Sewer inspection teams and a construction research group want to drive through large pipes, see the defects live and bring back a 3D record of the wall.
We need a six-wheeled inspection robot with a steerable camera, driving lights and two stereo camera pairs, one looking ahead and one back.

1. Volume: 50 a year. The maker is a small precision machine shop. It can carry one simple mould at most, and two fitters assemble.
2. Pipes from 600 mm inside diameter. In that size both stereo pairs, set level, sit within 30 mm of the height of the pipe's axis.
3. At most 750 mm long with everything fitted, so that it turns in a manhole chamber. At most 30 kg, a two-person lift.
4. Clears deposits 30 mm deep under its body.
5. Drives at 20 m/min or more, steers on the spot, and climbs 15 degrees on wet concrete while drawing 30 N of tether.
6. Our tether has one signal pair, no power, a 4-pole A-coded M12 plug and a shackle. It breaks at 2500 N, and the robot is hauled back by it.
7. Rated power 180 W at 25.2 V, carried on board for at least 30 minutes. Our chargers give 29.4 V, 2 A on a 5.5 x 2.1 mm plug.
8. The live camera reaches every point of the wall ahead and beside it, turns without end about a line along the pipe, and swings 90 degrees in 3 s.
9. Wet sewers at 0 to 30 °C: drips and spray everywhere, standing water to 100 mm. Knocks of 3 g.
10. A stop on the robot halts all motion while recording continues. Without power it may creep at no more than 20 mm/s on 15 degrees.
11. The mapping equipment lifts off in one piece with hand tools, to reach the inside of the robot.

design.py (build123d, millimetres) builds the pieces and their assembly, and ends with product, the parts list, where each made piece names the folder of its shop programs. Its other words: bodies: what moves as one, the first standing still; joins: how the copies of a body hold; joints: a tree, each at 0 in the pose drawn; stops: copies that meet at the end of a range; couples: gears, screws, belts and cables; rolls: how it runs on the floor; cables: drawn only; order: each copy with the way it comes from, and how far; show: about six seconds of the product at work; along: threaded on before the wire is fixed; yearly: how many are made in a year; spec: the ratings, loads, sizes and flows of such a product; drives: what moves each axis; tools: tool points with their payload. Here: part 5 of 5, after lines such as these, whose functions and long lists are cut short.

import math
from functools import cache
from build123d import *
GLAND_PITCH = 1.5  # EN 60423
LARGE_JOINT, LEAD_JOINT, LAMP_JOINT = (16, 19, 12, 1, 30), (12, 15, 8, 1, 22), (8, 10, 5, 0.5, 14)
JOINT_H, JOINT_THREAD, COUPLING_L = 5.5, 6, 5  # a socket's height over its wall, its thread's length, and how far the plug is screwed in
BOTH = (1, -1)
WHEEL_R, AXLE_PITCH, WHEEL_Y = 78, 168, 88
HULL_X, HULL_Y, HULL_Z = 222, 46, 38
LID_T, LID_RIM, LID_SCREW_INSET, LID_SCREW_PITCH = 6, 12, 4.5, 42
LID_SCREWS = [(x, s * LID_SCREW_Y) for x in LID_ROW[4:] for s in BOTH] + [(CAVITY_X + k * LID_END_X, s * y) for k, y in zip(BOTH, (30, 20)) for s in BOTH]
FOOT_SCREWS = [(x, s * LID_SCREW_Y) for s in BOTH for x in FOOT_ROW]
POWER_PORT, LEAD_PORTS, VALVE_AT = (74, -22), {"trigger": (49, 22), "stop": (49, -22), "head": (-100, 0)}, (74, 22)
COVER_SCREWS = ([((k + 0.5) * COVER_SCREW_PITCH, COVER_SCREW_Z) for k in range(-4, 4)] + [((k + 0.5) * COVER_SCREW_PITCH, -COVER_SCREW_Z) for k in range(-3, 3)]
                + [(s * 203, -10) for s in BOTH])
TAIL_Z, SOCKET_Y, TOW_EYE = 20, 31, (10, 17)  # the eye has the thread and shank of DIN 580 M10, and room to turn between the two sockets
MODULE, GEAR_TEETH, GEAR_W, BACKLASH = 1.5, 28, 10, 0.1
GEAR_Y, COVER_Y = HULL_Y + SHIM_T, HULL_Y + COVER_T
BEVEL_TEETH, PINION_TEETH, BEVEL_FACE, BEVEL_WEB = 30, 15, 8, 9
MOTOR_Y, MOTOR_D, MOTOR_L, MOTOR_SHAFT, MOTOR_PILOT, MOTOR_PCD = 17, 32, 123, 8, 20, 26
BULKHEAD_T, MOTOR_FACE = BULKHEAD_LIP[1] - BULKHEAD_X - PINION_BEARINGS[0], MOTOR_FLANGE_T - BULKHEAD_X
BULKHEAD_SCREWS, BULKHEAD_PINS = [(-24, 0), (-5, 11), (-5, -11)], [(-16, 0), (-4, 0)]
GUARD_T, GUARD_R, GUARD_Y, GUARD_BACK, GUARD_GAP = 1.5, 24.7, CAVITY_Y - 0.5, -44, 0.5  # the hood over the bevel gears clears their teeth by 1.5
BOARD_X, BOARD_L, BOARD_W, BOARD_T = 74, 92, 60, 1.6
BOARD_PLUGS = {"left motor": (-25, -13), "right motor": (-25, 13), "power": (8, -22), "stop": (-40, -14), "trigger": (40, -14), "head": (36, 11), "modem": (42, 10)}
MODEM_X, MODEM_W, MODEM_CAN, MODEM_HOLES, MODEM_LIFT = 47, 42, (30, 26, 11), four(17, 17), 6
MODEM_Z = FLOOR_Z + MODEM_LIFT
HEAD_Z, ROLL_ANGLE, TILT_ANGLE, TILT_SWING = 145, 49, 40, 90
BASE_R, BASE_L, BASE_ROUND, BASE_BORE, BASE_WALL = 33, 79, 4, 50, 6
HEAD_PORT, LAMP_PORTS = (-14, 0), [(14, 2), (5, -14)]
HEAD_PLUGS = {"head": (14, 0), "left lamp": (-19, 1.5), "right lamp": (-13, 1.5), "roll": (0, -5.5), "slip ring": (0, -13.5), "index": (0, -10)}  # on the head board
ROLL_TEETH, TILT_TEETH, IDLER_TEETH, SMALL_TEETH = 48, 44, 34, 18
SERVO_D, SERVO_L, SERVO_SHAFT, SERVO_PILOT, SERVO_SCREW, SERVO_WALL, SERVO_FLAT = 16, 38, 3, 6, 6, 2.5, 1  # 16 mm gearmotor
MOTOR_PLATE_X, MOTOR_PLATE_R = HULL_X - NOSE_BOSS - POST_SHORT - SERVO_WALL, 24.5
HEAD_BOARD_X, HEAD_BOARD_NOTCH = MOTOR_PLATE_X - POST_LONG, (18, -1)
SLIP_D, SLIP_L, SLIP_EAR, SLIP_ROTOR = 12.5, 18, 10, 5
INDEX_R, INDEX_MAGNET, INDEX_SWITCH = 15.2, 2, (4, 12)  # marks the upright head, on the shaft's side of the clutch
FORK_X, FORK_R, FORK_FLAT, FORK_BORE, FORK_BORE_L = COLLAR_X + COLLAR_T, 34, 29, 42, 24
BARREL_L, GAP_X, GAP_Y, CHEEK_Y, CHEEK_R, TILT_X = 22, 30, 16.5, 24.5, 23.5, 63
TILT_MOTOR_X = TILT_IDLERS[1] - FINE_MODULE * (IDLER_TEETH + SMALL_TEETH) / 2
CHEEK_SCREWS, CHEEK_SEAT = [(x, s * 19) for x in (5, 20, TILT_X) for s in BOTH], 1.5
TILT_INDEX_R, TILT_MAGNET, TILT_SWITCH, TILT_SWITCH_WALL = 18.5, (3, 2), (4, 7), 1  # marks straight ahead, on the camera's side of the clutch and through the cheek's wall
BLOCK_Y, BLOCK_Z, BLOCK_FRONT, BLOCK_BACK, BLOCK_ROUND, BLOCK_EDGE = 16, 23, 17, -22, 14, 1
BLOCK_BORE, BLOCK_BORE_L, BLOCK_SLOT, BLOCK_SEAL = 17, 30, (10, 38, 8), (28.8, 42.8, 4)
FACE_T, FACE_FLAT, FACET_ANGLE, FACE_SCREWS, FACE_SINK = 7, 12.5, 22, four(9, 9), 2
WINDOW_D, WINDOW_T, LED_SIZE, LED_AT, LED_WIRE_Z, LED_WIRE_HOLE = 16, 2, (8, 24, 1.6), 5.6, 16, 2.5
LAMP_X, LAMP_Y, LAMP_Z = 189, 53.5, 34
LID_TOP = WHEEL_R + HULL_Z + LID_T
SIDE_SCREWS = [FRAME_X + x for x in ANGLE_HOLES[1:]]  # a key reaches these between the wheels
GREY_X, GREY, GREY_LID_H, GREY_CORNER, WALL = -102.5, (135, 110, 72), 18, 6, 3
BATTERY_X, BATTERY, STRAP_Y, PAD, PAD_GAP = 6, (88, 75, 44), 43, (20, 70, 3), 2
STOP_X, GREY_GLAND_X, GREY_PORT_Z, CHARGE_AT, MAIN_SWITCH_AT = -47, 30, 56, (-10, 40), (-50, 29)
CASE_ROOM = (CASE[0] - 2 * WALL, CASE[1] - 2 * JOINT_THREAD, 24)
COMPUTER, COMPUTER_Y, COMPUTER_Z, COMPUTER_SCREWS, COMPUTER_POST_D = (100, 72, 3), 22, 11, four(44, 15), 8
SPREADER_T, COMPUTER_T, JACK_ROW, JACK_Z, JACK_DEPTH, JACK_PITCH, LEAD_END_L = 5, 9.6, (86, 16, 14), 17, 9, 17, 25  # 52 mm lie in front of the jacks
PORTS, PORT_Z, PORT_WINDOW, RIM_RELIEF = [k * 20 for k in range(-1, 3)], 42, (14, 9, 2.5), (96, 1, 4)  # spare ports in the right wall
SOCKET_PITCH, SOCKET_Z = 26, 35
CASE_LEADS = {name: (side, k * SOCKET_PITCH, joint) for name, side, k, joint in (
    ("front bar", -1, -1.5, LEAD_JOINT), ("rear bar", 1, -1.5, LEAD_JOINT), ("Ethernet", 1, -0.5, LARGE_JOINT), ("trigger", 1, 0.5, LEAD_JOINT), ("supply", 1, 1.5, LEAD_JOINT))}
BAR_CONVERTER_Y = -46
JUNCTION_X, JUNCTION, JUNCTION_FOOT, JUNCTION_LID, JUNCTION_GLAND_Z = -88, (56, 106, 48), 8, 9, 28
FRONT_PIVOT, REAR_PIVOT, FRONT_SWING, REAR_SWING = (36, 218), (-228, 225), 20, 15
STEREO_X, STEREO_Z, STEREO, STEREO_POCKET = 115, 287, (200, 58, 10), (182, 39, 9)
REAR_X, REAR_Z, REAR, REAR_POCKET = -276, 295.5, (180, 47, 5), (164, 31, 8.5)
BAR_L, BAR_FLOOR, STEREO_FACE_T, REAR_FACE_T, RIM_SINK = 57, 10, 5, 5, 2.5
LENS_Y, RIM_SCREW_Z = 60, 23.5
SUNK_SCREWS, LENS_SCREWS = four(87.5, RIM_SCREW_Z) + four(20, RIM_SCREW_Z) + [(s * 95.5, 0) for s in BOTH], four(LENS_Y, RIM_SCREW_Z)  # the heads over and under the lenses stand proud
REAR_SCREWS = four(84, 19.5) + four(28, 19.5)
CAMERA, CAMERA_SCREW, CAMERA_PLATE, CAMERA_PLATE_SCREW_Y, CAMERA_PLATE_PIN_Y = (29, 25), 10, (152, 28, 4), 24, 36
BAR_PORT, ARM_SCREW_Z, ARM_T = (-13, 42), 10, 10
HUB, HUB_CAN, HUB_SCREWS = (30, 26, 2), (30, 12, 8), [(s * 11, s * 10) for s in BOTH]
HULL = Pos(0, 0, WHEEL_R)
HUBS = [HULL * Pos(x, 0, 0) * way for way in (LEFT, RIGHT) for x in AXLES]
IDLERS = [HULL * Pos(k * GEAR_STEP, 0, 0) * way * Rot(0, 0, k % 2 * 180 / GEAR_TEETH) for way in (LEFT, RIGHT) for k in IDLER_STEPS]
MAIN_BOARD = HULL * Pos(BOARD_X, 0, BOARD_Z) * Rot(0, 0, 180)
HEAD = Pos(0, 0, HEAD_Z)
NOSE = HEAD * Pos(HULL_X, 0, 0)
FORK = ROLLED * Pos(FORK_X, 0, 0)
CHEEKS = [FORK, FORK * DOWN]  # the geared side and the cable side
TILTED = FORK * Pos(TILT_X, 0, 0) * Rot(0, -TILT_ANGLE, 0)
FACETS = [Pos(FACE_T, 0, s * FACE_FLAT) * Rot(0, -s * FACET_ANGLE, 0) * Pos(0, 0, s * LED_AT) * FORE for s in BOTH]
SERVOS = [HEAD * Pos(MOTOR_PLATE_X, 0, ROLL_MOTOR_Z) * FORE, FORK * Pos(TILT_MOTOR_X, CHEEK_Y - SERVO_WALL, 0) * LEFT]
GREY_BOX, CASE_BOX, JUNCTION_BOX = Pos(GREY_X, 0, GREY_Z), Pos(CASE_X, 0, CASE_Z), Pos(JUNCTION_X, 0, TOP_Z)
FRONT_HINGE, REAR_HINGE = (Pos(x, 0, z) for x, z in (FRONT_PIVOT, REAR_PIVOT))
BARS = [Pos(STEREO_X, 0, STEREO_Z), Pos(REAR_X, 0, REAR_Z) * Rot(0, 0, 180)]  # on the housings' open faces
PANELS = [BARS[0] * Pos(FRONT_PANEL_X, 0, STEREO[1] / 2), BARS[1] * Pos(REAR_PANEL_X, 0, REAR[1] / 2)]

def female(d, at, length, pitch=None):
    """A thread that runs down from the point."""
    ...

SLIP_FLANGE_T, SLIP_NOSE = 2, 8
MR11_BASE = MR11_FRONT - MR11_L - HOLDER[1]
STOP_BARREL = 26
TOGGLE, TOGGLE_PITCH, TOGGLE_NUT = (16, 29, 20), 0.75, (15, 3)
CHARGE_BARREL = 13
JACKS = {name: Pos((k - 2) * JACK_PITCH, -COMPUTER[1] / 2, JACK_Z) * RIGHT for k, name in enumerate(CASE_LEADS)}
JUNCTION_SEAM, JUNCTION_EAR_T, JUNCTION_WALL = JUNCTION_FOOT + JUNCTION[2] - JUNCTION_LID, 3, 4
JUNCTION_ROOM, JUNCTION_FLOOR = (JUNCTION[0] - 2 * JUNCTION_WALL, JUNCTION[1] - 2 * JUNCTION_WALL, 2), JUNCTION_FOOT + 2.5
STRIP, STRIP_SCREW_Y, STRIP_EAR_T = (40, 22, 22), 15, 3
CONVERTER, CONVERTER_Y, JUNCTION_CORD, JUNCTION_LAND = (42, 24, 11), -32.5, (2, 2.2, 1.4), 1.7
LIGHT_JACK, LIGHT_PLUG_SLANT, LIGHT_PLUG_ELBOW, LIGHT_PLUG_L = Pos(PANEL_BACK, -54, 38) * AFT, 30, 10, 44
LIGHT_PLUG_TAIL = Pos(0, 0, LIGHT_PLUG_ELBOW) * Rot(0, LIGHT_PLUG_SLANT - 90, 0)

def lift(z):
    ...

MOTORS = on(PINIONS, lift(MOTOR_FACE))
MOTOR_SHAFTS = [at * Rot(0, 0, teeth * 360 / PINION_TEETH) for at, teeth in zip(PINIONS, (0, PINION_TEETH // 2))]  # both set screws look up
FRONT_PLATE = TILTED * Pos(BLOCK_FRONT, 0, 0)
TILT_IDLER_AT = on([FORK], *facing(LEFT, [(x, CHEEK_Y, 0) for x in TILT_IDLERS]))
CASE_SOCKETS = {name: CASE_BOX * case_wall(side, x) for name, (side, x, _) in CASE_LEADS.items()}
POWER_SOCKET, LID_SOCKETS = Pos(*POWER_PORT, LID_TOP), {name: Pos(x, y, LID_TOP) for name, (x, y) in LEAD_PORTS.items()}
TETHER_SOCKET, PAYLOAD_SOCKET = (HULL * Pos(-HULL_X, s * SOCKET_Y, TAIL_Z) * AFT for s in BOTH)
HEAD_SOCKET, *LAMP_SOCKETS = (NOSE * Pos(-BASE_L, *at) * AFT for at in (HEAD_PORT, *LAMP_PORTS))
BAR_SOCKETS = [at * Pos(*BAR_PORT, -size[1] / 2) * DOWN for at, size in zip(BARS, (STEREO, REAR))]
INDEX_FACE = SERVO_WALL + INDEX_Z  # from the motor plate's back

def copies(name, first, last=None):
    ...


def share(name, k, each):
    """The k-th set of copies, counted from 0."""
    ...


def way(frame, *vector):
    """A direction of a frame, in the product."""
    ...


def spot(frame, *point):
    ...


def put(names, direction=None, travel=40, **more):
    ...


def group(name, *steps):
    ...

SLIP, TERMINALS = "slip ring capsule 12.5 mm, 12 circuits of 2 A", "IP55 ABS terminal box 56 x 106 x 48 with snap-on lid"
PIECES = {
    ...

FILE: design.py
    "Computer": {"bought": "fanless embedded computer 9 to 36 V 15 W with heat spreader, Ethernet, two USB ports and a trigger input", "material": "aluminium", "finish": "black paint", "grams": 260},
    "Terminal box": {"bought": TERMINALS, "material": "ABS", "finish": "#c4c2b8 plastic", "grams": 70, "threads": [
        *[female(3, (0, s * STRIP_SCREW_Y, JUNCTION_FLOOR), 8.5) for s in BOTH],
        *[{"male": False, "d": 20, "pitch": GLAND_PITCH, "from": [0, s * JUNCTION[1] / 2, JUNCTION_GLAND_Z + 2], "to": [0, s * (JUNCTION[1] / 2 - JUNCTION_WALL), JUNCTION_GLAND_Z + 2]} for s in BOTH]]},
    "Terminal lid": {"bought": TERMINALS, "material": "ABS", "finish": "#c4c2b8 plastic", "grams": 22},
    "Terminal strip": {"bought": "six-way terminal strip 32 V 20 A with fuses of 12, 2 and 2 A", "material": "PA6", "finish": "black plastic", "grams": 30},
}

# ---------------------------------------------------------------- what moves
SIDE_NAMES, X, Y, Z = ("left", "right"), (1, 0, 0), (0, 1, 0), (0, 0, 1)
WHEEL_NAMES = [name for side in SIDE_NAMES for name in (f"{side} rear wheel", f"{side} drive", f"{side} front wheel")]
IDLER_NAMES = [f"{side} idler {k}" for side in SIDE_NAMES for k in range(1, 7)]
AXLE_NAMES = ["Stub axle-1", "Drive axle-1", "Stub axle-2", "Stub axle-3", "Drive axle-2", "Stub axle-4"]
COMPUTER_PLUGS = [*copies("USB plug", 1, 2), "Ethernet plug-1", "Pulse plug-1", "DC plug-1"]


def wheel_body(k):
    own = [f"{name}-{k + 1}" for name in ("Shim", "Axle gear", "Wheel centre", "Tyre", "Hub disc", "Wheel screw")]
    bevel = [f"{name}-{k // 3 + 1}" for name in ("Bevel wheel", "Bevel clip")] if k % 3 == 1 else []
    return [AXLE_NAMES[k], *own, *share("Axle bearing ring", k, 2), *bevel]


def bar_body(k):
    return [*share("Carrier pin", k, 2), *share("Camera carrier screw", k, 2), *share("Stereo camera", k, 2), *share("Camera screw", k, 4), *share("Port glass", k, 2),
            *share("Hub screw", k, 2), *share("Shoe screw", k, 2), *[f"{name}-{k + 1}" for name in ("Camera carrier", "Camera hub", "Bar socket", "Bar plug", "Cold shoe")]]


BODIES = {
    "hull": ["Hull-1"],
    **{name: wheel_body(k) for k, name in enumerate(WHEEL_NAMES)},
    **{name: [f"Idler gear-{k}", f"Idler bearing-{k}"] for k, name in enumerate(IDLER_NAMES, 1)},
    **{f"{side} pinion": [f"Bevel pinion-{k}", f"Pinion screw-{k}", f"Pinion shaft-{k}", f"Drive motor shaft-{k}", *share("Pinion bearing ring", k - 1, 2)] for k, side in enumerate(SIDE_NAMES, 1)},
    "fork": ["Fork-1", "Roll shaft-1", "Fork seal-1", "Head collar-1", *copies("Collar screw", 1, 4), *copies("Roll bearing ring", 1, 2), "Shaft clip-1",
             "Roll gear-1", *copies("Roll lining", 1, 2), "Roll spring-1", "Index disc-1", "Roll washer-1", "Roll nut-1", "Tilt switch-1",
             "Slip ring rotor-1", "Rotor sleeve-1", "Index magnet-1", "Tilt stop-1", "Head motor-2", *copies("Head motor screw", 3, 4), *copies("Cheek screw", 1, 2 * len(CHEEK_SCREWS)),
             *[c for name in ("Cheek cover", "Cheek seal", "Tilt pin", "Tilt seal", "Tilt bearing") for c in copies(name, 1, 2)]],
    "roll pinion": ["Head pinion-1", "Head motor shaft-1"], "tilt pinion": ["Head pinion-2", "Head motor shaft-2"], "tilt idler 1": ["Tilt idler-1"], "tilt idler 2": ["Tilt idler-2"],
    "camera": ["Camera block-1", "Drive trunnion-1", "Cable trunnion-1", "Trunnion clip-1", "Camera module-1", "Front plate-1", "Block seal-1", "Window-1", *copies("Screw seal", 1, 4), *copies("Front plate screw", 1, 4),
               "Tilt wheel-1", "Tilt washer-1", "Tilt spring-1", "Tilt nut-1", "Tilt magnet-1",
               *[c for name in ("Tilt lining", "Trunnion seal", "Trunnion screw", "Tilt bearing ring", "Module screw", "Head light", "Wire sleeve") for c in copies(name, 1, 2)]],
    "stereo bar": ["Stereo housing-1", "Tilt block-1", "Stereo bracket-1", "Bracket pin-1", "Bracket washer-1", "Bracket bolt-1", *copies("Riser screw", 1, 2), "Stereo face-1", "Stereo gasket-1",
                   *copies("Stereo face screw", 1, len(SUNK_SCREWS)), *copies("Lens screw", 1, 4), "Light plug-1", *copies("Port ring", 1, 2), *copies("Port screw", 1, 8), "Front panel-1", "Front diffuser-1", *bar_body(0)],
    "rear bar": ["Rear housing-1", "Rear arm-1", *copies("Arm screw", 1, 2), "Rear face-1", "Rear gasket-1", *copies("Rear face screw", 1, len(REAR_SCREWS)), "Rear panel-1", "Rear diffuser-1", *bar_body(1)],
}

# Threads are plain in the model: every screw, set screw, nut, socket, gland and pressed pin but the pull dowels goes in with locking sealant, which also closes the tapped holes through walls
# Bearing rings on axles, roll shaft and trunnions, and the roll bearings in their housing, are light push fits (j5, J6) between shoulders and clips
# Lip seals are drawn without the oversize of their rubber rims, and clinch nuts without their teeth
# Each clutch nut lies behind a washer on two flats, so that a slipping gear cannot turn it.
# It is run down until the spring is flat, turned back (roll half a turn, tilt a quarter) and locked, so no thickness enters the setting; 0.025 mm of bedding-in costs 1% and 4% of the force.
# The wheel screws are tightened to 6 N m; the hexagons carry the torque.
JOINS = [
    *[[f"Idler pin-{k}", "Hull-1", "press"] for k in range(1, 13)], *[[f"Idler bearing-{k}", f"Idler gear-{k}", "press"] for k in range(1, 13)],
    *[[pin, "Hull-1", "press"] for pin in copies("Cover pin", 1, 4)],
    *[join for k in range(1, 5) for join in ([f"Pinion bearing-{k}", "Motor bulkhead-1", "press"], [f"Pinion bearing ring-{k}", f"Pinion shaft-{(k + 1) // 2}", "press"])],
    *[[f"Axle bearing-{2 * k - 1}", "Hull-1", "press"] for k in range(1, 7)], *[[f"Axle bearing-{2 * k}", f"Bearing carrier-{k}", "press"] for k in range(1, 7)],
    *[[ring, AXLE_NAMES[k], "press"] for k in range(6) for ring in share("Axle bearing ring", k, 2)],
    *[[seal, f"Bearing carrier-{k + 1}", "press"] for k in range(6) for seal in share("Axle seal", k, 2)],
    *[[f"Tyre-{k}", f"Wheel centre-{k}", "overmould"] for k in range(1, 7)],
    *[join for k in (1, 2) for join in (
        [f"Bulkhead pin-{k}", "Hull-1", "press"], [f"Flange pin-{k}", "Motor bulkhead-1", "press"], [f"Plate pin-{k}", "Nose plate-1", "press"],
        [f"Roll bearing-{k}", "Nose plate-1", "press"], [f"Roll bearing ring-{k}", "Roll shaft-1", "press"],
        [f"Head pinion-{k}", f"Head motor shaft-{k}", "glue"], [f"Tilt pin-{k}", "Fork-1", "press"], [f"Tilt seal-{k}", "Fork-1", "press"], [f"Tilt bearing-{k}", "Fork-1", "press"],
        [f"Head light-{k}", "Front plate-1", "glue"], [f"Wire sleeve-{k}", "Front plate-1", "press"], [f"Port ring-{k}", "Stereo face-1", "glue"], [f"Port glass-{k}", f"Port ring-{k}", "glue"],
        [f"Port glass-{k + 2}", "Rear face-1", "glue"], [f"Roll lining-{k}", "Roll gear-1", "glue"], [f"Tilt lining-{k}", "Tilt wheel-1", "glue"],
        *[[nut, f"Foot angle-{k}", "press"] for nut in share("Side nut", k - 1, len(SIDE_SCREWS))], [f"Carrier pin-{k}", "Stereo housing-1", "press"], [f"Carrier pin-{k + 2}", "Rear housing-1", "press"])],
    ["Terminal lid-1", "Terminal box-1", "snap"], ["Front panel-1", "Cold shoe-1", "clamp"], ["Rear panel-1", "Cold shoe-2", "clamp"],
    ["Front diffuser-1", "Front panel-1", "glue"], ["Rear diffuser-1", "Rear panel-1", "glue"],  # each light is sold with its diffuser clipped in
    ["Roll seal-1", "Nose plate-1", "press"], ["Window-1", "Front plate-1", "glue"], ["Tilt magnet-1", "Camera block-1", "glue"], ["Tilt switch-1", "Fork-1", "glue"],
    ["Rotor sleeve-1", "Roll shaft-1", "press"], ["Slip ring rotor-1", "Rotor sleeve-1", "press"], ["Index magnet-1", "Index disc-1", "glue"], ["Index switch-1", "Motor plate-1", "glue"],
    ["Tilt stop-1", "Fork-1", "press"], ["Tilt bearing ring-1", "Drive trunnion-1", "press"], ["Tilt bearing ring-2", "Cable trunnion-1", "press"],
    *[[pin, lug, "press"] for k, lug in enumerate(("Stereo lug-1", "Rear post-1")) for pin in share("Stop pin", k, 2)], ["Bracket pin-1", "Tilt block-1", "press"],
    ["Battery pad-1", "Battery strap-1", "glue"], ["Bridge pad-1", "Hull-1", "glue"], ["Computer pad-1", "Computer case-1", "glue"],
    ["Light converter-1", "Terminal box-1", "glue"], ["Bar converter-1", "Computer case-1", "glue"],
    ["Case top-1", "Case rim-1", "glue"],  # bedded in sealant
    *[[c, "Computer case-1", "press"] for c in copies("Port blank", 1, len(PORTS))],
    # The jacks grip their plugs by contact springs and latches
    *[[c, "Computer-1", "press"] for c in COMPUTER_PLUGS], ["Light plug-1", "Front panel-1", "press"],
    # The knurled inserts are melted in with a hot tip
    *[[c, "Battery box-1", "press"] for c in copies("Box insert", 1, 8)], *[[c, "Battery lid-1", "press"] for c in copies("Lid insert", 1, 6)],
]


def hinge(name, base, body, frame, axis, **more):
    return {"name": name, "type": "hinge", "on": base, "moves": body, "at": spot(frame, 0, 0, 0), "axis": list(axis), **more}


TILT_AXIS = way(FORK, 0, -1, 0)
JOINTS = [
    *[hinge(name, "hull", name, at * lift(GEAR_Y + GEAR_W / 2), Y) for name, at in zip(WHEEL_NAMES + IDLER_NAMES, HUBS + IDLERS)],
    *[hinge(f"{side} pinion", "hull", f"{side} pinion", at, X) for side, at in zip(SIDE_NAMES, MOTORS)],
    hinge("head roll", "hull", "fork", NOSE, X), hinge("roll pinion", "hull", "roll pinion", SERVOS[0], X),
    hinge("head tilt", "fork", "camera", TILTED, TILT_AXIS, range=[s * TILT_SWING - TILT_ANGLE for s in (-1, 1)]),
    *[hinge(name, "fork", name, at, TILT_AXIS) for name, at in zip(("tilt idler 1", "tilt idler 2", "tilt pinion"), TILT_IDLER_AT + SERVOS[1:])],
    hinge("stereo tilt", "hull", "stereo bar", FRONT_HINGE, Y, range=[-FRONT_SWING, FRONT_SWING], holds_by=["Friction washer-1", "Tilt block-1"]),
    hinge("rear tilt", "hull", "rear bar", REAR_HINGE, Y, range=[-REAR_SWING, REAR_SWING], holds_by=["Friction washer-2", "Rear arm-1"]),
]


def mesh(follower, driver, ratio):
    """Each is a (joint, gear)."""
    return {"follows": follower[0], "drive": driver[0], "ratio": ratio, "between": [follower[1], driver[1]]}


def gear_train(k):
    """From the middle axle to the rear and the front one, and to the motor."""
    axles = [(WHEEL_NAMES[3 * k + i], f"Axle gear-{3 * k + i + 1}") for i in range(3)]
    idlers = [(IDLER_NAMES[6 * k + i], f"Idler gear-{6 * k + i + 1}") for i in range(6)]
    rows = [axles[1], *idlers[2::-1], axles[0]], [axles[1], *idlers[3:], axles[2]]
    return [*[mesh(b, a, -1) for row in rows for a, b in zip(row, row[1:])],
            mesh((f"{SIDE_NAMES[k]} pinion", f"Bevel pinion-{k + 1}"), (axles[1][0], f"Bevel wheel-{k + 1}"), BOTH[k] * BEVEL_TEETH / PINION_TEETH)]


COUPLES = [
    *gear_train(0), *gear_train(1),
    mesh(("roll pinion", "Head pinion-1"), ("head roll", "Roll gear-1"), -ROLL_TEETH / SMALL_TEETH),
    mesh(("tilt idler 1", "Tilt idler-1"), ("head tilt", "Tilt wheel-1"), -TILT_TEETH / IDLER_TEETH),
    mesh(("tilt idler 2", "Tilt idler-2"), ("tilt idler 1", "Tilt idler-1"), -1),
    mesh(("tilt pinion", "Head pinion-2"), ("tilt idler 2", "Tilt idler-2"), -IDLER_TEETH / SMALL_TEETH),
]


# ---------------------------------------------------------------- order of assembly
def minus(direction):
    return [-v for v in direction]


def side_steps(side):
    out, wheels = (0, BOTH[side], 0), range(3 * side + 1, 3 * side + 4)
    steps = [put([f"Axle bearing-{2 * k - 1}", f"Axle bearing ring-{2 * k - 1}"], out) for k in wheels] + [put(share("Idler pin", side, 6) + share("Cover pin", side, 2), out)]
    for k in wheels:
        steps += [group(f"axle {k}", put(AXLE_NAMES[k - 1]), put(f"Axle gear-{k}", minus(out), 60), put(f"Shim-{k}", minus(out))), put(f"@axle {k}", out, 60)]
    for k in range(6 * side + 1, 6 * side + 7):
        steps += [group(f"idler {k}", put(f"Idler gear-{k}"), put(f"Idler bearing-{k}", out)), put(f"@idler {k}", out)]
    steps += [group(f"cover {side + 1}", put(f"Side cover-{side + 1}"), put(f"Cover seal-{side + 1}", minus(out)), put(share("Carrier seal", side, 3), out)),
              put(f"@cover {side + 1}", out, 80), put(share("Cover screw", side, len(COVER_SCREWS)), out)]
    for k in wheels:
        steps += [group(f"carrier {k}", put(f"Bearing carrier-{k}"), put(f"Axle seal-{2 * k}", minus(out)), put(f"Axle seal-{2 * k - 1}", minus(out)),
                        put([f"Axle bearing-{2 * k}", f"Axle bearing ring-{2 * k}"], minus(out))), put(f"@carrier {k}", out, 70)]
    return steps + [put(share("Carrier screw", side, 12), out), put(f"Bevel wheel-{side + 1}", path=[[0, -16 * BOTH[side], 0], [0, 0, 80]]),
                    put(f"Bevel clip-{side + 1}", path=[[0, -8 * BOTH[side], 0], [0, 0, 80]])]


def pinion_steps(k):
    front, rear = (put([f"Pinion bearing-{n}", f"Pinion bearing ring-{n}"], BACK) for n in (2 * k - 1, 2 * k))
    return [front, group(f"pinion shaft {k}", put(f"Pinion shaft-{k}"), rear), put(f"@pinion shaft {k}", BACK, 50), put(f"Pinion shim-{k}", BACK)]


def tilt_seal_step(k):
    """The seal goes in from the gap, under a flat punch that stops on the cheek."""
    return put(f"Tilt seal-{k + 1}", path=[way(CHEEKS[k], 0, -10, 0), way(FORK, 50, 0, 0)])


def trunnion_steps(k):
    """A tube on its inner ring presses the bearing onto the loose trunnion, up to the collar or clip. A sleeve on its flange then presses it into the cheek.
    Two forked feeler blades beside the camera block back the cheeks and centre the block until both set screws are tight."""
    out = way(CHEEKS[k], 0, 1, 0)
    shaft = ([put("Drive trunnion-1")], [put("Cable trunnion-1"), put("Trunnion clip-1", out)])[k]
    return [group(f"trunnion {k + 1}", *shaft, put([f"Tilt bearing-{k + 1}", f"Tilt bearing ring-{k + 1}"], minus(out)), put(f"Trunnion seal-{k + 1}", minus(out))),
            put(f"@trunnion {k + 1}", out)]


def bar_steps(k, housing):
    out = way(BARS[k], 1, 0, 0)
    return [put(housing), put(share("Carrier pin", k, 2), out, 70), put(f"Bar socket-{k + 1}", minus(Z)),
            group(f"cameras {k + 1}", put(f"Camera carrier-{k + 1}"), put(share("Stereo camera", k, 2), out), put(share("Camera screw", k, 4), minus(out)),
                  put(f"Camera hub-{k + 1}", out), put(share("Hub screw", k, 2), out)),
            put(f"@cameras {k + 1}", out, 70), put(share("Camera carrier screw", k, 2), out, 70)]


def lamp_steps(k):
    return [group(f"lamp {k}", put(f"Lamp shell-{k}"), put(f"Spot lamp-{k}", X), put(f"Glass seal-{k}", X), put(f"Lamp glass-{k}", X), put(f"Lamp bezel-{k}", X), put(f"Tail seal-{k}", BACK)),
            put(f"@lamp {k}", X, 60), put(f"Lamp tail cap-{k}", BACK), put(f"Lamp gland-{k}", BACK)]


BACK, SIGHT, GEARED = minus(X), way(TILTED, 1, 0, 0), way(FORK, 0, 1, 0)
ORDER = [
    put("Hull-1"), *side_steps(0), *side_steps(1),
    group("motors", put("Motor bulkhead-1"), put(copies("Flange pin", 1, 2), BACK), *pinion_steps(1), *pinion_steps(2),
          group("flange", put("Motor flange-1"), put(["Drive motor-1", "Drive motor shaft-1"], BACK), put(["Drive motor-2", "Drive motor shaft-2"], BACK), put(copies("Motor screw", 1, 8), X)),
          put("@flange", BACK), put(copies("Flange screw", 1, 4), X, 70),
          *[step for k, at in enumerate(MOTOR_SHAFTS, 1) for step in (put(f"Bevel pinion-{k}", X), put(f"Pinion screw-{k}", way(at, 0, 1, 0)))]),
    put("@motors", path=[[-8, 0, 0], [0, 0, 90]]), put(copies("Bulkhead pin", 1, 2), Z, 80), put(copies("Bulkhead screw", 1, len(BULKHEAD_SCREWS)), Z, 80),
    put("Gear guard-1", Z, 80), put(copies("Guard screw", 1, 2), Z), put("Tow eye-1", BACK), put(["Tether socket-1", "Payload socket-1"], BACK),
    put(copies("Modem standoff", 1, 4) + copies("Board standoff", 1, 4), Z, 80), put("Modem-1", Z, 80), put(copies("Modem screw", 1, 4), Z, 80),
    put("Bridge pad-1", Z, 60), put("Main board-1", Z, 60), put(copies("Board screw", 1, 4), Z, 60),
    group("lid", put("Lid-1"), put(["Power socket-1", "Lid socket-1", "Stop socket-1", "Trigger socket-1", "Fill valve-1"], Z)), put("Lid seal-1", Z), put("@lid", Z), put(copies("Lid screw", 1, len(LID_SCREWS)), Z),
    group("head",
          put("Fork-1"), put(copies("Tilt pin", 1, 2), GEARED), put(["Head motor-2", "Head motor shaft-2"], minus(GEARED), 70), put(copies("Head motor screw", 3, 4), GEARED),
          tilt_seal_step(0), tilt_seal_step(1), group("block", put("Camera block-1"), put("Tilt magnet-1", minus(GEARED))), put("@block", X, 70),
          *trunnion_steps(0), *trunnion_steps(1), put(copies("Trunnion screw", 1, 2), SIGHT), put(["Tilt stop-1", "Tilt switch-1"], minus(GEARED)),
          group("tilt wheel", put("Tilt wheel-1"), put("Tilt lining-1", minus(GEARED)), put("Tilt lining-2", GEARED)),
          *[put(name, GEARED) for name in ("@tilt wheel", "Tilt washer-1", "Tilt spring-1", "Tilt nut-1", "Tilt idler-1", "Tilt idler-2", "Head pinion-2")],
          put("Camera module-1", SIGHT), put(copies("Module screw", 1, 2), SIGHT), put("Block seal-1", SIGHT),
          group("front plate", put("Front plate-1"), put(copies("Screw seal", 1, 4), minus(SIGHT))), put("@front plate", SIGHT), put(copies("Front plate screw", 1, 4), SIGHT),
          put("Window-1", SIGHT), put(copies("Wire sleeve", 1, 2), SIGHT), *[put(f"Head light-{k}", way(FRONT_PLATE * at, 0, 0, 1)) for k, at in enumerate(FACETS, 1)],
          *[put(names, way(CHEEKS[k], 0, 1, 0)) for k in (0, 1) for names in (f"Cheek seal-{k + 1}", f"Cheek cover-{k + 1}", share("Cheek screw", k, len(CHEEK_SCREWS)))],
          put("Head collar-1", BACK), group("shaft", put("Roll shaft-1"), put("Fork seal-1", X)), put("@shaft", BACK), put(copies("Collar screw", 1, 4), BACK),
          group("nose", put("Nose plate-1"), put(["Roll bearing-1", "Roll bearing ring-1"], X), put(["Roll bearing-2", "Roll bearing ring-2"], X), put("Bore clip-1", X), put("Roll seal-1", X),
                put("Nose seal-1", BACK), put(copies("Plate pin", 1, 2), BACK)),
          put("@nose", BACK, 50), put("Shaft clip-1", BACK), group("index", put("Index disc-1"), put("Index magnet-1", BACK)),
          group("roll gear", put("Roll gear-1"), put("Roll lining-1", BACK), put("Roll lining-2", X)),
          *[put(name, BACK) for name in ("Roll spring-1", "@index", "@roll gear", "Roll washer-1", "Roll nut-1", "Rotor sleeve-1")], put(copies("Short standoff", 1, 3), BACK),
          group("roll drive", put("Motor plate-1"), put(["Head motor-1", "Head motor shaft-1"], BACK), put(copies("Head motor screw", 1, 2), X), put("Head pinion-1", X),
                put(["Slip ring-1", "Slip ring rotor-1"], BACK), put(copies("Slip ring screw", 1, 2), BACK), put("Index switch-1", BACK)),
          put("@roll drive", BACK), put(copies("Long standoff", 1, 3), BACK), put("Head board-1", BACK), put(copies("Head board screw", 1, 3), BACK)),
    group("base", put("Head base-1"), put(["Head socket-1", *copies("Lamp socket", 1, 2)], BACK),
          *[put(names, out) for k, out in enumerate((Y, minus(Y))) for names in (f"Head cradle-{k + 1}", share("Cradle screw", k, 2))]),
    put("@base", Z), put(copies("Base screw", 1, 4), Z, 70), put("@head", X, 100), put(copies("Nose screw", 1, 2), X),
    group("spotlights", put("Lamp bridge-1"), *lamp_steps(1), *lamp_steps(2)), put("@spotlights", Z), put(copies("Bridge screw", 1, 2), Z),
    put("Bumper-1", X), put("Bumper screw-1", Y), put("Bumper screw-2", minus(Y)),
    *[step for k, out in enumerate((Y, minus(Y))) for step in (group(f"angle {k + 1}", put(f"Foot angle-{k + 1}"), put(share("Side nut", k, 3), minus(out), 20)), put(f"@angle {k + 1}", Z))],
    put(copies("Foot screw", 1, len(FOOT_SCREWS)), Z),
    put(["Head plug-1", *copies("Lamp plug", 1, 2)], BACK, 15), put(["Power plug-1", "Lid plug-1", "Stop plug-1", "Trigger plug-1"], Z), put("Payload plug-1", BACK),
    group("beam", put("Stereo beam-1"), put("Stereo lug-1", X), put(copies("Lug screw", 1, 2), BACK), put(share("Stop pin", 0, 2), minus(Y))),
    group("battery box", put("Battery box-1"), put(copies("Box insert", 1, 4), Z), put(copies("Box insert", 5, 8), minus(Z)),
          put("Main switch-1", path=[[0, -45, 0], [0, 0, 70]]), put("Switch nut-1", Y), put(["Stop switch-1", "Box gland-1"], Y),
          put(copies("Panel nut", 1, 2), path=[[0, -40, 0], [0, 0, 40]]), put("Charge socket-1", BACK), put("Socket nut-1", path=[[20, 0, 0], [0, -20, 0], [0, 0, 70]])),
    group("payload", put("Deck-1"), put(copies("Cross bar", 1, 2), minus(Z)), put(copies("Deck screw", 1, 4), Z), put("Rear post-1", Z), put(copies("Post screw", 1, 2), minus(Z)),
          put(share("Stop pin", 1, 2), minus(Y)), put("@battery box", Z, 70), put(copies("Box screw", 1, 4), minus(Z)),
          put("Side plate-1", Y), put("Side plate-2", minus(Y)), put("@beam", Z), put(share("Frame screw", 0, 4), Y), put(share("Frame screw", 1, 4), minus(Y)),
          put("Battery-1", Z, 80), group("strap", put("Battery strap-1"), put("Battery pad-1", minus(Z))), put("@strap", Z), put(copies("Strap screw", 1, 2), Z), put("Box seal-1", Z),
          group("battery lid", put("Battery lid-1"), put(copies("Lid insert", 1, 4), Z), put(copies("Lid insert", 5, 6), minus(Z))),
          put("@battery lid", Z), put(copies("Battery lid screw", 1, 2), Z), put(copies("Ear screw", 1, 2), minus(Z), 80),
          group("case", put("Computer case-1"), put(copies("Floor seal", 1, 4), minus(Z)), put(["Bar socket-4", "Payload socket-2", "Trigger socket-2", "Supply socket-1"], Y),
                put("Bar socket-3", minus(Y)), put(copies("Port blank", 1, len(PORTS)), minus(Y))),
          put("@case", Z), put(copies("Floor screw", 1, 4), Z, 70), put(["Computer pad-1", "Bar converter-1"], Z, 60), put("Computer-1", Z, 60), put(copies("Computer screw", 1, 4), Z, 70),
          put(COMPUTER_PLUGS, path=[[0, -JACK_DEPTH - 3, 0], [0, 0, 50]]),
          group("case lid", put("Case rim-1"), put("Case top-1", Z)), put("Case gasket-1", Z), put("@case lid", Z), put(copies("Case screw", 1, 4), Z),
          put("Terminal box-1", Z), put(copies("Terminal box screw", 1, 2), Z), put("Terminal strip-1", Z), put(copies("Strip screw", 1, 2), Z), put("Light converter-1", Z, 50),
          put("Terminal gland-1", Y), put("Terminal gland-2", minus(Y)), put("Terminal seal-1", Z), put("Terminal lid-1", Z),
          put(["Bar plug-4", "Payload plug-2", "Trigger plug-2", "Supply plug-1"], Y), put("Bar plug-3", minus(Y))),
    put("@payload", Z, 70), put(share("Side screw", 0, 3), Y), put(share("Side screw", 1, 3), minus(Y)),
    group("stereo bar", *bar_steps(0, "Stereo housing-1"), put("Stereo gasket-1", X),
          group("stereo face", put("Stereo face-1"), put(copies("Port ring", 1, 2), BACK), put(copies("Port screw", 1, 8), BACK), put(copies("Port glass", 1, 2), BACK)),
          put("@stereo face", X), put(copies("Stereo face screw", 1, len(SUNK_SCREWS)) + copies("Lens screw", 1, 4), X), put("Stereo bracket-1", minus(Z)), put(copies("Riser screw", 1, 2), minus(Z)),
          group("tilt block", put("Tilt block-1"), put("Bracket pin-1", X)), put("@tilt block", BACK), put("Bracket washer-1", X), put("Bracket bolt-1", X),
          put("Cold shoe-1", Z), put(share("Shoe screw", 0, 2), Z), put(["Front panel-1", "Front diffuser-1"], X), put("Light plug-1", BACK)),
    group("rear bar", *bar_steps(1, "Rear housing-1"), put("Rear gasket-1", BACK), put("Rear face-1", BACK), put(copies("Rear face screw", 1, len(REAR_SCREWS)), BACK), put(copies("Port glass", 3, 4), BACK),
          put("Rear arm-1", X), put(copies("Arm screw", 1, 2), X), put("Cold shoe-2", Z), put(share("Shoe screw", 1, 2), Z), put(["Rear panel-1", "Rear diffuser-1"], BACK)),
    *[step for k, bar, washer, screw in ((1, "@stereo bar", "Clamp disc-1", "Clamp screw-1"), (2, "@rear bar", "Clamp washer-1", "Star knob-1")) for step in (
        put(f"Friction washer-{k}", minus(Y), 20), put(bar, path=[[0, -8, 0], [0, 0, 120]]), put(washer, minus(Y), 20), put(screw, minus(Y)), put(f"Bar plug-{k}", minus(Z), 20))],
    *[step for k in range(1, 7) for out in [Y if k < 4 else minus(Y)] for step in (
        group(f"wheel {k}", put(f"Wheel centre-{k}"), put(f"Tyre-{k}", out, 60)), put(f"@wheel {k}", out, 60), put(f"Hub disc-{k}", out), put(f"Wheel screw-{k}", out))],
]

# ---------------------------------------------------------------- cables
WORLD, BLACK_LEAD, RED_LEAD, BLUE_LEAD, YELLOW_LEAD = Pos(), "black rubber", "red plastic", "#2f7fc0 plastic", "#d9a514 plastic"


def cable(d, finish, *legs):
    """A cable along the corners of its legs, each (body, frame, corners); every bend is as wide as the runs beside it allow."""
    corners = [(body, (frame * Pos(*corner)).position) for body, frame, points in legs for corner in points]
    runs = [b - a for (_, a), (_, b) in zip(corners, corners[1:])]
    turns = [0, *[round(a.get_angle(b), 2) for a, b in zip(runs, runs[1:])], 0]
    room = [run.length / (2 if a and b else 1) for run, a, b in zip(runs, turns, turns[1:])]
    runs = [run.normalized() for run in runs]
    through = [(*corners[0], runs[0])]
    for k, (body, corner) in enumerate(corners[1:-1]):
        before, after, reach = runs[k], runs[k + 1], min(room[k:k + 2])
        if turns[k + 1]:
            middle = corner + (after - before).normalized() * reach * math.tan(math.radians(turns[k + 1]) / 4)
            through += [(body, corner - before * reach, before), (body, middle, (before + after).normalized()), (body, corner + after * reach, after)]
        else:
            through.append((body, corner, before))
    through.append((*corners[-1], runs[-1]))
    kept = [a for a, b in zip(through, through[1:]) if (a[1] - b[1]).length > d / 2] + through[-1:]
    kept[0] = through[0]
    return {"d": d, "finish": finish, "through": [[body, [round(v, 2) for v in at], [round(v, 4) for v in heading]] for body, at, heading in kept]}


def fixed(*corners, frame=WORLD):
    return "hull", frame, corners


def plug(name, *corners):
    """Along the corners, then down onto a connector of the main board."""
    x, y, z = (MAIN_BOARD * Pos(*BOARD_PLUGS[name], BOARD_T)).position
    return fixed(*corners, (x, y, corners[-1][2]), (x, y, z))


def into_plug(frame, joint, reach, body="hull"):
    """Straight into the tail of the plug on a socket."""
    return body, frame, [(0, 0, JOINT_H + joint[4] + run) for run in (reach, 0)]


def under_lid(at, z, *corners):
    """Down from a socket of the lid, and round a loop that lets the lid be laid beside the hull."""
    return (*at, LID_TOP - LID_T), (*at, z), *corners


def coiled(d, finish, start, name, radius, turn):
    """A turn of spare lead in the head base, so that the head can be drawn out until a finger reaches the board's plugs."""
    x, first, (u, v) = BASE_FLOOR + 3 * d, math.atan2(start[1], start[0]), HEAD_PLUGS[name]
    ring = [(x, radius * math.cos(a), radius * math.sin(a)) for a in (first + math.radians(turn * k) for k in range(1, 6))]
    return cable(d, finish, fixed((BASE_FLOOR, *start), (x, *start), *ring, (x, -u, v), (BOARD_BACK, -u, v), frame=HEAD))


def head_plug(name, x):
    return x, -HEAD_PLUGS[name][0], HEAD_PLUGS[name][1]


def strip_end(side, dx, dz, reach):
    """From the terminal strip out through a gland."""
    return fixed(*[(dx, side * y, JUNCTION_GLAND_Z + 2 + dz) for y in (STRIP[1] / 2, JUNCTION[1] / 2 + 22, reach)], frame=JUNCTION_BOX)


def converter_end(dx, dz, reach):
    """From the lights' converter out through the gland beside it."""
    z = JUNCTION_GLAND_Z + 2 + dz
    return fixed((dx, CONVERTER_Y + 9, JUNCTION_FLOOR + CONVERTER[2]), *[(dx, -y, z) for y in (36, JUNCTION[1] / 2 + 22, reach)], frame=JUNCTION_BOX)


def port(name, reach):
    """Straight out of a plug on the computer case."""
    return turned_round(into_plug(CASE_SOCKETS[name], CASE_LEADS[name][2], reach))


def in_case(name, dx, dz, reach):
    """Straight in from the back of a socket of the computer case."""
    side, x, _ = CASE_LEADS[name]
    return [(x + dx, side * (CASE_ROOM[1] / 2 - run), SOCKET_Z + dz) for run in (0, reach)]


def pigtail(name, finish, *corners):
    """From a socket over the computer and down into the tail of its plug, in a loop that lets the plug be drawn."""
    x, y, z = (Pos(0, COMPUTER_Y, COMPUTER_Z) * JACKS[name] * lift(LEAD_END_L)).position
    over = [(u, v, z + 19) for u, v in corners or [(x, 20)]]
    return cable(3, finish, fixed(*in_case(name, 0, 0, 14), *over, (x, y - 10, z + 19), (x, y - 10, z), (x, y, z), frame=CASE_BOX))


def beside_computer(name, s):
    """From an end of the bars' converter, between computer and wall, to a socket in the left wall."""
    x, y, z = s * (COMPUTER[0] + CASE_ROOM[0]) / 4, BAR_CONVERTER_Y + 5, WALL + CONVERTER[2] / 2
    return cable(2, RED_LEAD, fixed((s * CONVERTER[0] / 2, y, z), (x, y, z), (x, -15, z), (x, 20, SOCKET_Z - 3), *in_case(name, s * 3, -3, 16)[::-1], frame=CASE_BOX))


def turned_round(leg):
    return leg[0], leg[1], leg[2][::-1]


def box_gland(dx, dz, inside, outside):
    return fixed(*[(GREY_GLAND_X + dx, y, GREY_PORT_Z + dz) for y in (inside, GREY[1] / 2 - 8, GREY[1] / 2 + 25, outside)], frame=GREY_BOX)

def bar_leads(k, body):
    """From a bar's socket to its hub, and from there a USB lead and a trigger wire to each camera."""
    (x, y), floor, hub = BAR_PORT, JOINT_THREAD - (STEREO, REAR)[k][1] / 2, BAR_FLOOR + CAMERA_PLATE[2] + HUB_CAN[2] - BAR_L
    spans = [(hub - 3, HUB_CAN[0] / 2), (hub + 2, LENS_Y / 2), (hub - 2, LENS_Y - CAMERA[0] / 2)]
    return [cable(3, BLACK_LEAD, (body, BARS[k], [(x, y, floor), (x, y, 0), (x, 0, 0), (hub, 0, 0)])),
            *[cable(d, lead, (body, BARS[k], [(u, s * v, z) for u, v in spans])) for s in BOTH for d, lead, z in ((3, BLACK_LEAD, 2), (1.2, BLUE_LEAD, -3))]]


BOARD_BACK, BASE_FLOOR, BATTERY_TOP, BATTERY_END = HEAD_BOARD_X - BOARD_T, HULL_X - BASE_L + BASE_WALL, WALL + BATTERY[2], BATTERY_X - BATTERY[0] / 2
SWITCH_END, TOGGLE_END, (TOGGLE_X, TOGGLE_Z) = GREY[1] / 2 - STOP_BARREL, GREY[1] / 2 - WALL - TOGGLE[2], MAIN_SWITCH_AT
MODEM_END, MODEM_PORT_Z, TAIL_LEAD_Z = MODEM_X - MODEM_CAN[0] / 2, WHEEL_R + MODEM_Z + 6, WHEEL_R + TAIL_Z
ROTOR_END, ON_GUARD = MOTOR_PLATE_X + SLIP_NOSE - FORK_X, WHEEL_R + GUARD_R + GUARD_T + 1.8
CHEEK_WAY = [(1.5, -6, 10), (11, -14, 10), (12, -28.6, 8), (40, -28.6, 0), (TILT_X + 0.8, -28.8, 0), (TILT_X + 0.1, -16, 0)]

# Rails
#   25.2 V (21 to 29.4): battery with its 15 A fuse -> main switch (20 A) -> fused strip -> hull (12 A), computer case (2 A; it takes 1.1 at most) and the lights' converter (2 A).
#   5.2 V, twice 1.2 A: the bars' converter in the computer case -> a pair of its own in each bar's lead -> hub and two cameras (0.65 A). The USB ports carry only data.
#   8 V 2 A: converter -> front and rear panel. Charging: 29.4 V 2 A from the socket through the 3 A fuse of the battery's charge lead.
#   On the main board: 25.2 V behind F1 (12 A) for the two bridges, behind F2 (1 A) for the modem, and behind F3 (0.1 A, resetting) for stop loop and relay;
#   12 V for the head (0.8 A, 1.1 with both motors held) behind F4, which trips at 1.95 A and resets; 5 V 0.1 A for logic and encoders from U2, a converter of its own on 25.2 V.
#   On the head board: 12 V for two motors (held to 0.185 A each), two spotlights (0.25 A each) and the camera; 5 V 0.1 A for logic and encoders.
#   Each spotlight and the camera has a resetting fuse that trips at 1 A, the rating of their plugs.
# Drives, sensors and stop
#   Drive motors and their encoders: bridges U4 and U5 (held to 5 A) through relay K1, and the controller U3 of the main board, by the two six-core motor cables.
#   The bridges lose 2.9 W each at rated torque, through vias and a gap pad into the hull: they run 30 K over it.
#   Roll motor and encoder: bridge A of the head board's U3, by the roll lead. Tilt motor and encoder: bridge B, through the slip ring. The controller reads both currents.
#   Zeros: the index switch on J6 of the head board for the roll, and the tilt switch, through the slip ring, on J5. Both lie beyond the clutches and set the count anew at each pass.
#   Head camera: a 12 V wire and a video coax pass the slip ring and the hollow trunnion; it feeds its two LED bars. Video goes on by the yellow cable to the modem.
#   Stereo cameras: each bar's eight-core lead brings USB, 5 V and the wheels' distance pulse from the computer case to a hub, which feeds and triggers both cameras.
#   Commands and video: operator -> tether -> tether socket -> modem, whose partner is in the reel; reel, tether and console are a unit of their own and left out.
#   The modem's Ethernet port reaches the computer by the payload socket, and its gateway both boards by RS-485. Pressure and tilt sensors sit on the modem.
#   The main board's controller reports the battery's voltage, and brakes the drives when the bus is silent for 0.2 s.
#   Stop switch: it carries 20 mA in the blue pair. Open, it drops K1, puts the bridges to sleep and switches off the head's 12 V; computer and modem run on.
#   K1 also drops without power. It then parts the motors from the bridges and shorts them: on 20 degrees the crawler creeps at 11 mm/s until the tether is taut,
#   and hauling it back feeds nothing into the rails.
CABLES = [
    cable(3.6, RED_LEAD, fixed((BATTERY_END, 0, TOGGLE_Z - 7), (TOGGLE_X, 0, TOGGLE_Z - 7), (TOGGLE_X, TOGGLE_END, TOGGLE_Z - 7), frame=GREY_BOX)),
    cable(3.6, RED_LEAD, fixed((TOGGLE_X, TOGGLE_END, TOGGLE_Z + 7), (TOGGLE_X, 5, TOGGLE_Z + 7), (TOGGLE_X, 5, GREY_PORT_Z + 2), frame=GREY_BOX), box_gland(-2, 2, 5, 108), fixed((-74, 108, 305)), turned_round(strip_end(1, -3, -2.4, 108))),
    cable(3.6, BLACK_LEAD, fixed((GREY_GLAND_X + 2, 4, BATTERY_TOP), frame=GREY_BOX), box_gland(2, 2, 20, 104), fixed((-70, 104, 305)), turned_round(strip_end(1, 1, -3.6, 104))),
    *[cable(2, lead, fixed(*[(x, y, CHARGE_AT[1] + dz) for x, y in ((CHARGE_BARREL - GREY[0] / 2, CHARGE_AT[0]), (STOP_X, CHARGE_AT[0]), (STOP_X, -26), (BATTERY_END, -26))], frame=GREY_BOX))
      for lead, dz in ((RED_LEAD, 1.5), (BLACK_LEAD, -1.5))],
    *[cable(2.4, BLUE_LEAD, fixed((STOP_X + 4, SWITCH_END, GREY_PORT_Z - 3 * s), (STOP_X + 4, 17 - 1.4 * s, GREY_PORT_Z - 3 * s), frame=GREY_BOX), box_gland(1.4 * s, -2.2, 17 - 1.4 * s, 96 - 1.4 * s),
            fixed((-20 - 1.4 * s, 70 - 1.4 * s, 215), (-20 - 1.4 * s, 10, 200), (-8 - s, -34 - 1.4 * s, 186 + 2 * s)), into_plug(LID_SOCKETS["stop"] * Pos(0, -1.3 * s), LEAD_JOINT, 14 + s)) for s in BOTH],
    cable(6, BLACK_LEAD, strip_end(1, 1.8, 1.8, 102), fixed((-25, 85, 300), (-18, -10, 262), (22, -47, 246), (40, -46, 200)), into_plug(POWER_SOCKET, LARGE_JOINT, 24)),
    cable(4, BLACK_LEAD, strip_end(1, -3.3, 2, 122), turned_round(port("supply", 22.5))),
    pigtail("front bar", BLACK_LEAD, (-53, -22), (-53, 8), (-2 * JACK_PITCH, 8)), pigtail("rear bar", BLACK_LEAD), pigtail("Ethernet", BLACK_LEAD), pigtail("trigger", BLUE_LEAD), pigtail("supply", RED_LEAD),
    beside_computer("supply", 1), beside_computer("rear bar", -1),
    cable(2, RED_LEAD, fixed(*[(x, BAR_CONVERTER_Y - 5, WALL + CONVERTER[2] / 2) for x in (-CONVERTER[0] / 2, -42)], *in_case("front bar", -3, -3, 15)[::-1], frame=CASE_BOX)),
    cable(1.2, BLUE_LEAD, fixed(*in_case("trigger", 0, -4, 5), *in_case("rear bar", 2, -4, 5)[::-1], frame=CASE_BOX)),
    cable(1.2, BLUE_LEAD, fixed(*in_case("rear bar", 0, 4, 6), (-42, 40, 53), (-42, -40, 53), *in_case("front bar", 0, 4, 6)[::-1], frame=CASE_BOX)),
    cable(2, RED_LEAD, fixed((12, -STRIP[1] / 2, JUNCTION_FLOOR + 18), (12, CONVERTER_Y + 6, JUNCTION_FLOOR + 18), (12, CONVERTER_Y + 6, JUNCTION_FLOOR + CONVERTER[2]), frame=JUNCTION_BOX)),
    cable(3.2, BLACK_LEAD, converter_end(1.5, -2.8, 96), fixed((-136, -106, 300), (-150, -88, 218), (-95, -74, 187), (-5, -72, 236)),
          ("stereo bar", WORLD, [(32, -62, 268)]), ("stereo bar", PANELS[0] * LIGHT_JACK * LIGHT_PLUG_TAIL, [(0, 0, LIGHT_PLUG_L + run) for run in (24, 0)])),
    cable(3.2, BLACK_LEAD, converter_end(0, 3, 112), fixed((-148, -122, 352), (-196, -90, 326)), ("rear bar", WORLD, [(-218, -35, 334), (-218, -35, 357)])),
    cable(4, BLACK_LEAD, port("front bar", 16), fixed((-192, -134, 255), (-160, -130, 222), (-75, -110, 242), (-18, -95, 282), (-4, -68, 322), (14, -22, 320), (4, -34, 262), (28, -38, 241)),
          ("stereo bar", WORLD, [(76, -42, 204), (106, -8, 180), (60, 42, 182), (52, 42, 220)]), into_plug(BAR_SOCKETS[0], LEAD_JOINT, 14, "stereo bar")),
    cable(4, BLACK_LEAD, port("rear bar", 22), fixed((-205, 90, 255)), ("rear bar", WORLD, [(-262, 20, 232)]), into_plug(BAR_SOCKETS[1], LEAD_JOINT, 14, "rear bar")),
    *bar_leads(0, "stereo bar"), *bar_leads(1, "rear bar"),
    cable(4, BLACK_LEAD, port("Ethernet", 20), fixed((-150, 104, 250), (-188, 56, 228), (-188, -48, 228), (-186, -54, 192), (-228, -46, 170), (-284, -34, 134)), into_plug(PAYLOAD_SOCKET, LARGE_JOINT, 24)),
    cable(4, BLACK_LEAD, port("trigger", 18), fixed((-104, 104, 268), (-28, 70, 266), (-16, 26, 235), (-14, 22, 192)), into_plug(LID_SOCKETS["trigger"], LEAD_JOINT, 30)),
    cable(6, YELLOW_LEAD, turned_round(into_plug(LID_SOCKETS["head"], LEAD_JOINT, 18.5)), fixed((-60, -8, 168), (-44, -20, 140), (8, -34, 136), (30, -58, 122), (84, -56, 124)), into_plug(HEAD_SOCKET, LEAD_JOINT, 20)),
    cable(4, BLACK_LEAD, turned_round(into_plug(LAMP_SOCKETS[0], LAMP_JOINT, 16)), fixed((104, 46, -2), (112, LAMP_Y, LAMP_Z), (LAMP_X + MR11_BASE, LAMP_Y, LAMP_Z), frame=HEAD)),
    cable(4, BLACK_LEAD, turned_round(into_plug(LAMP_SOCKETS[1], LAMP_JOINT, 14)), fixed((84, 2, 14), (100, -LAMP_Y, LAMP_Z), (LAMP_X + MR11_BASE, -LAMP_Y, LAMP_Z), frame=HEAD)),
    cable(4, RED_LEAD, plug("power", *under_lid(POWER_PORT, 104, (118, -22, 104), (118, 22, 104)))),
    cable(2.5, BLACK_LEAD, plug("trigger", *under_lid(LEAD_PORTS["trigger"], ON_GUARD, (-20, 31, ON_GUARD), (-20, 13, ON_GUARD)))),
    cable(2.5, BLUE_LEAD, plug("stop", *under_lid(LEAD_PORTS["stop"], ON_GUARD, (-20, -13, ON_GUARD), (-20, -31, ON_GUARD), (60, -31, ON_GUARD), (114, -20, 97)))),
    cable(3.5, YELLOW_LEAD, plug("head", *under_lid(LEAD_PORTS["head"], 104, (-150, -14, 104), (-150, 14, 104), (-84, 14, 104), (-60, 0, 108), (10, 0, 108)))),
    *[cable(5, BLACK_LEAD, plug(f"{side} motor", *[(6 - MOTOR_FACE - MOTOR_L, s * MOTOR_Y, z) for z in (WHEEL_R + MOTOR_D / 2 - 2.5, 112)])) for s, side in zip(BOTH, SIDE_NAMES)],
    *[cable(3, BLACK_LEAD, fixed((JOINT_THREAD - HULL_X, s * SOCKET_Y, TAIL_LEAD_Z), (-182, s * SOCKET_Y, TAIL_LEAD_Z), (-160, s * 28, 100), (-75, s * 28, 100), (-56, s * 6, ON_GUARD), (12, s * 6, ON_GUARD),
                                 (12, s * 6, MODEM_PORT_Z), (MODEM_END, s * 6, MODEM_PORT_Z))) for s in BOTH],
    cable(3, BLACK_LEAD, plug("modem", (MODEM_END, -1, MODEM_PORT_Z), (17, -1, MODEM_PORT_Z), (17, -1, 95))),
    coiled(2.5, YELLOW_LEAD, HEAD_PORT, "head", 17, 60), coiled(2, BLACK_LEAD, LAMP_PORTS[0], "left lamp", 24, 60), coiled(2, BLACK_LEAD, LAMP_PORTS[1], "right lamp", 21, -46),
    cable(2, RED_LEAD, fixed((MOTOR_PLATE_X - SERVO_L, 0, 13), (152, 0, 13), head_plug("roll", 152), head_plug("roll", BOARD_BACK), frame=HEAD)),
    cable(2.5, BLACK_LEAD, fixed((MOTOR_PLATE_X - SLIP_L, -4, 1.5), (155, -4, 1.5), (155, -4, HEAD_PLUGS["slip ring"][1]), head_plug("slip ring", BOARD_BACK), frame=HEAD)),
    cable(1.5, BLUE_LEAD, fixed(*[(MOTOR_PLATE_X + INDEX_FACE - INDEX_SWITCH[1] - run, 0, -INDEX_R) for run in (0, 4)], head_plug("index", 181), head_plug("index", HEAD_BOARD_X), frame=HEAD)),
    cable(1.4, RED_LEAD, ("fork", FORK, [(ROTOR_END, -1, -1), (0.8, -1, -1), (0.8, -12, -1), (TILT_MOTOR_X - SERVO_D / 2, -12, -1)])),
    *[cable(d, lead, ("fork", FORK, [(ROTOR_END, dz, 1), (1.5, dz, 1), *[(x, y, z + dz) for x, y, z in CHEEK_WAY]]),
            ("camera", TILTED, [(0, -3, dz), (BLOCK_FRONT - BLOCK_SLOT[2] - 4, -3, dz)])) for d, lead, dz in ((1.2, BLACK_LEAD, -0.6), (0.9, RED_LEAD, 0.6))],
    *[cable(0.6, lead, ("fork", FORK * Pos(0, 0, dz), [(ROTOR_END, 1.7, 1), (3 + dz, 1.7, 1), (3.5 + dz, -5, 10), (13.5, -12, 10), (14, -27, 5), *[(TILT_X - TILT_INDEX_R, y, 0) for y in (-27, -CHEEK_Y)]]))
      for lead, dz in ((RED_LEAD, 0.6), (BLUE_LEAD, 0), (BLACK_LEAD, -0.6))],
    *[cable(0.8, lead, ("camera", TILTED, [(13.5, y, s * 7.5), *[(x, y, s * LED_WIRE_Z) for x in (13.5, BLOCK_FRONT, 20.8)]])) for s in BOTH for y, lead in ((0.5, RED_LEAD), (-0.5, BLACK_LEAD))],
]

product = {
    "name": "Six-wheeled pipe inspection crawler with stereo payload",
    "yearly": 50,
    "pieces": PIECES,
    "bodies": BODIES,
    "joins": JOINS,
    "joints": JOINTS,
    "stops": [{"joint": joint, "at": middle + s * swing, "between": [slotted, pin]} for s in BOTH for joint, middle, swing, slotted, pin in (
        ("head tilt", -TILT_ANGLE, TILT_SWING, "Camera block-1", "Tilt stop-1"), ("stereo tilt", 0, FRONT_SWING, "Tilt block-1", "Stop pin-1"), ("rear tilt", 0, REAR_SWING, "Rear arm-1", "Stop pin-3"))],
    "couples": COUPLES,
    "rolls": {"along": X, "wheels": [[name, f"Tyre-{k}"] for k, name in enumerate(WHEEL_NAMES, 1)], "driven_by": "left drive"},
    # Wheels: 60 W at 5000 rpm through 51:1 and 2:1. Head: 0.3 N m at 21 rpm through 48:18 and 44:18.
    "drives": [
        *[{"joint": f"{side} drive", "by": [f"Drive motor-{k}", f"Drive motor shaft-{k}"], "rated": 8, "peak": 13, "speed": 294} for k, side in enumerate(SIDE_NAMES, 1)],
        {"joint": "head roll", "by": ["Head motor-1", "Head motor shaft-1"], "rated": 0.75, "peak": 1.1, "speed": 45},
        {"joint": "head tilt", "by": ["Head motor-2", "Head motor shaft-2"], "rated": 0.5, "peak": 0.9, "speed": 45}],
    "tools": [{"on": "Front plate-1", "at": spot(FRONT_PLATE, FACE_T, 0, 0), "payload_kg": 0}],
    "cables": CABLES,
    "order": ORDER,
    "show": [
        {"light": True, "seconds": 0.4},
        {"move": {"left drive": 220, "right drive": 220, "head roll": -ROLL_ANGLE, "head tilt": -TILT_ANGLE}, "seconds": 1.6},
        {"move": {"head tilt": TILT_SWING - TILT_ANGLE}, "seconds": 0.8},
        {"move": {"head roll": 360 - ROLL_ANGLE}, "seconds": 2, "steady": True},
        {"move": {"head tilt": -70 - TILT_ANGLE, "stereo tilt": -15, "rear tilt": -10}, "seconds": 1},
        {"move": {"left drive": 0, "right drive": 0, "head tilt": 0, "head roll": 360, "stereo tilt": 0, "rear tilt": 0}, "seconds": 1.4}],
    "spec": {"grams": 23000, "volts": 25.2, "watts": 180,
             "loads": [{"on": "Tow eye-1", "newtons": 2500, "way": BACK, "at": spot(HULL, -HULL_X - 36, 0, TAIL_Z)}]},  # the tether's breaking load
}
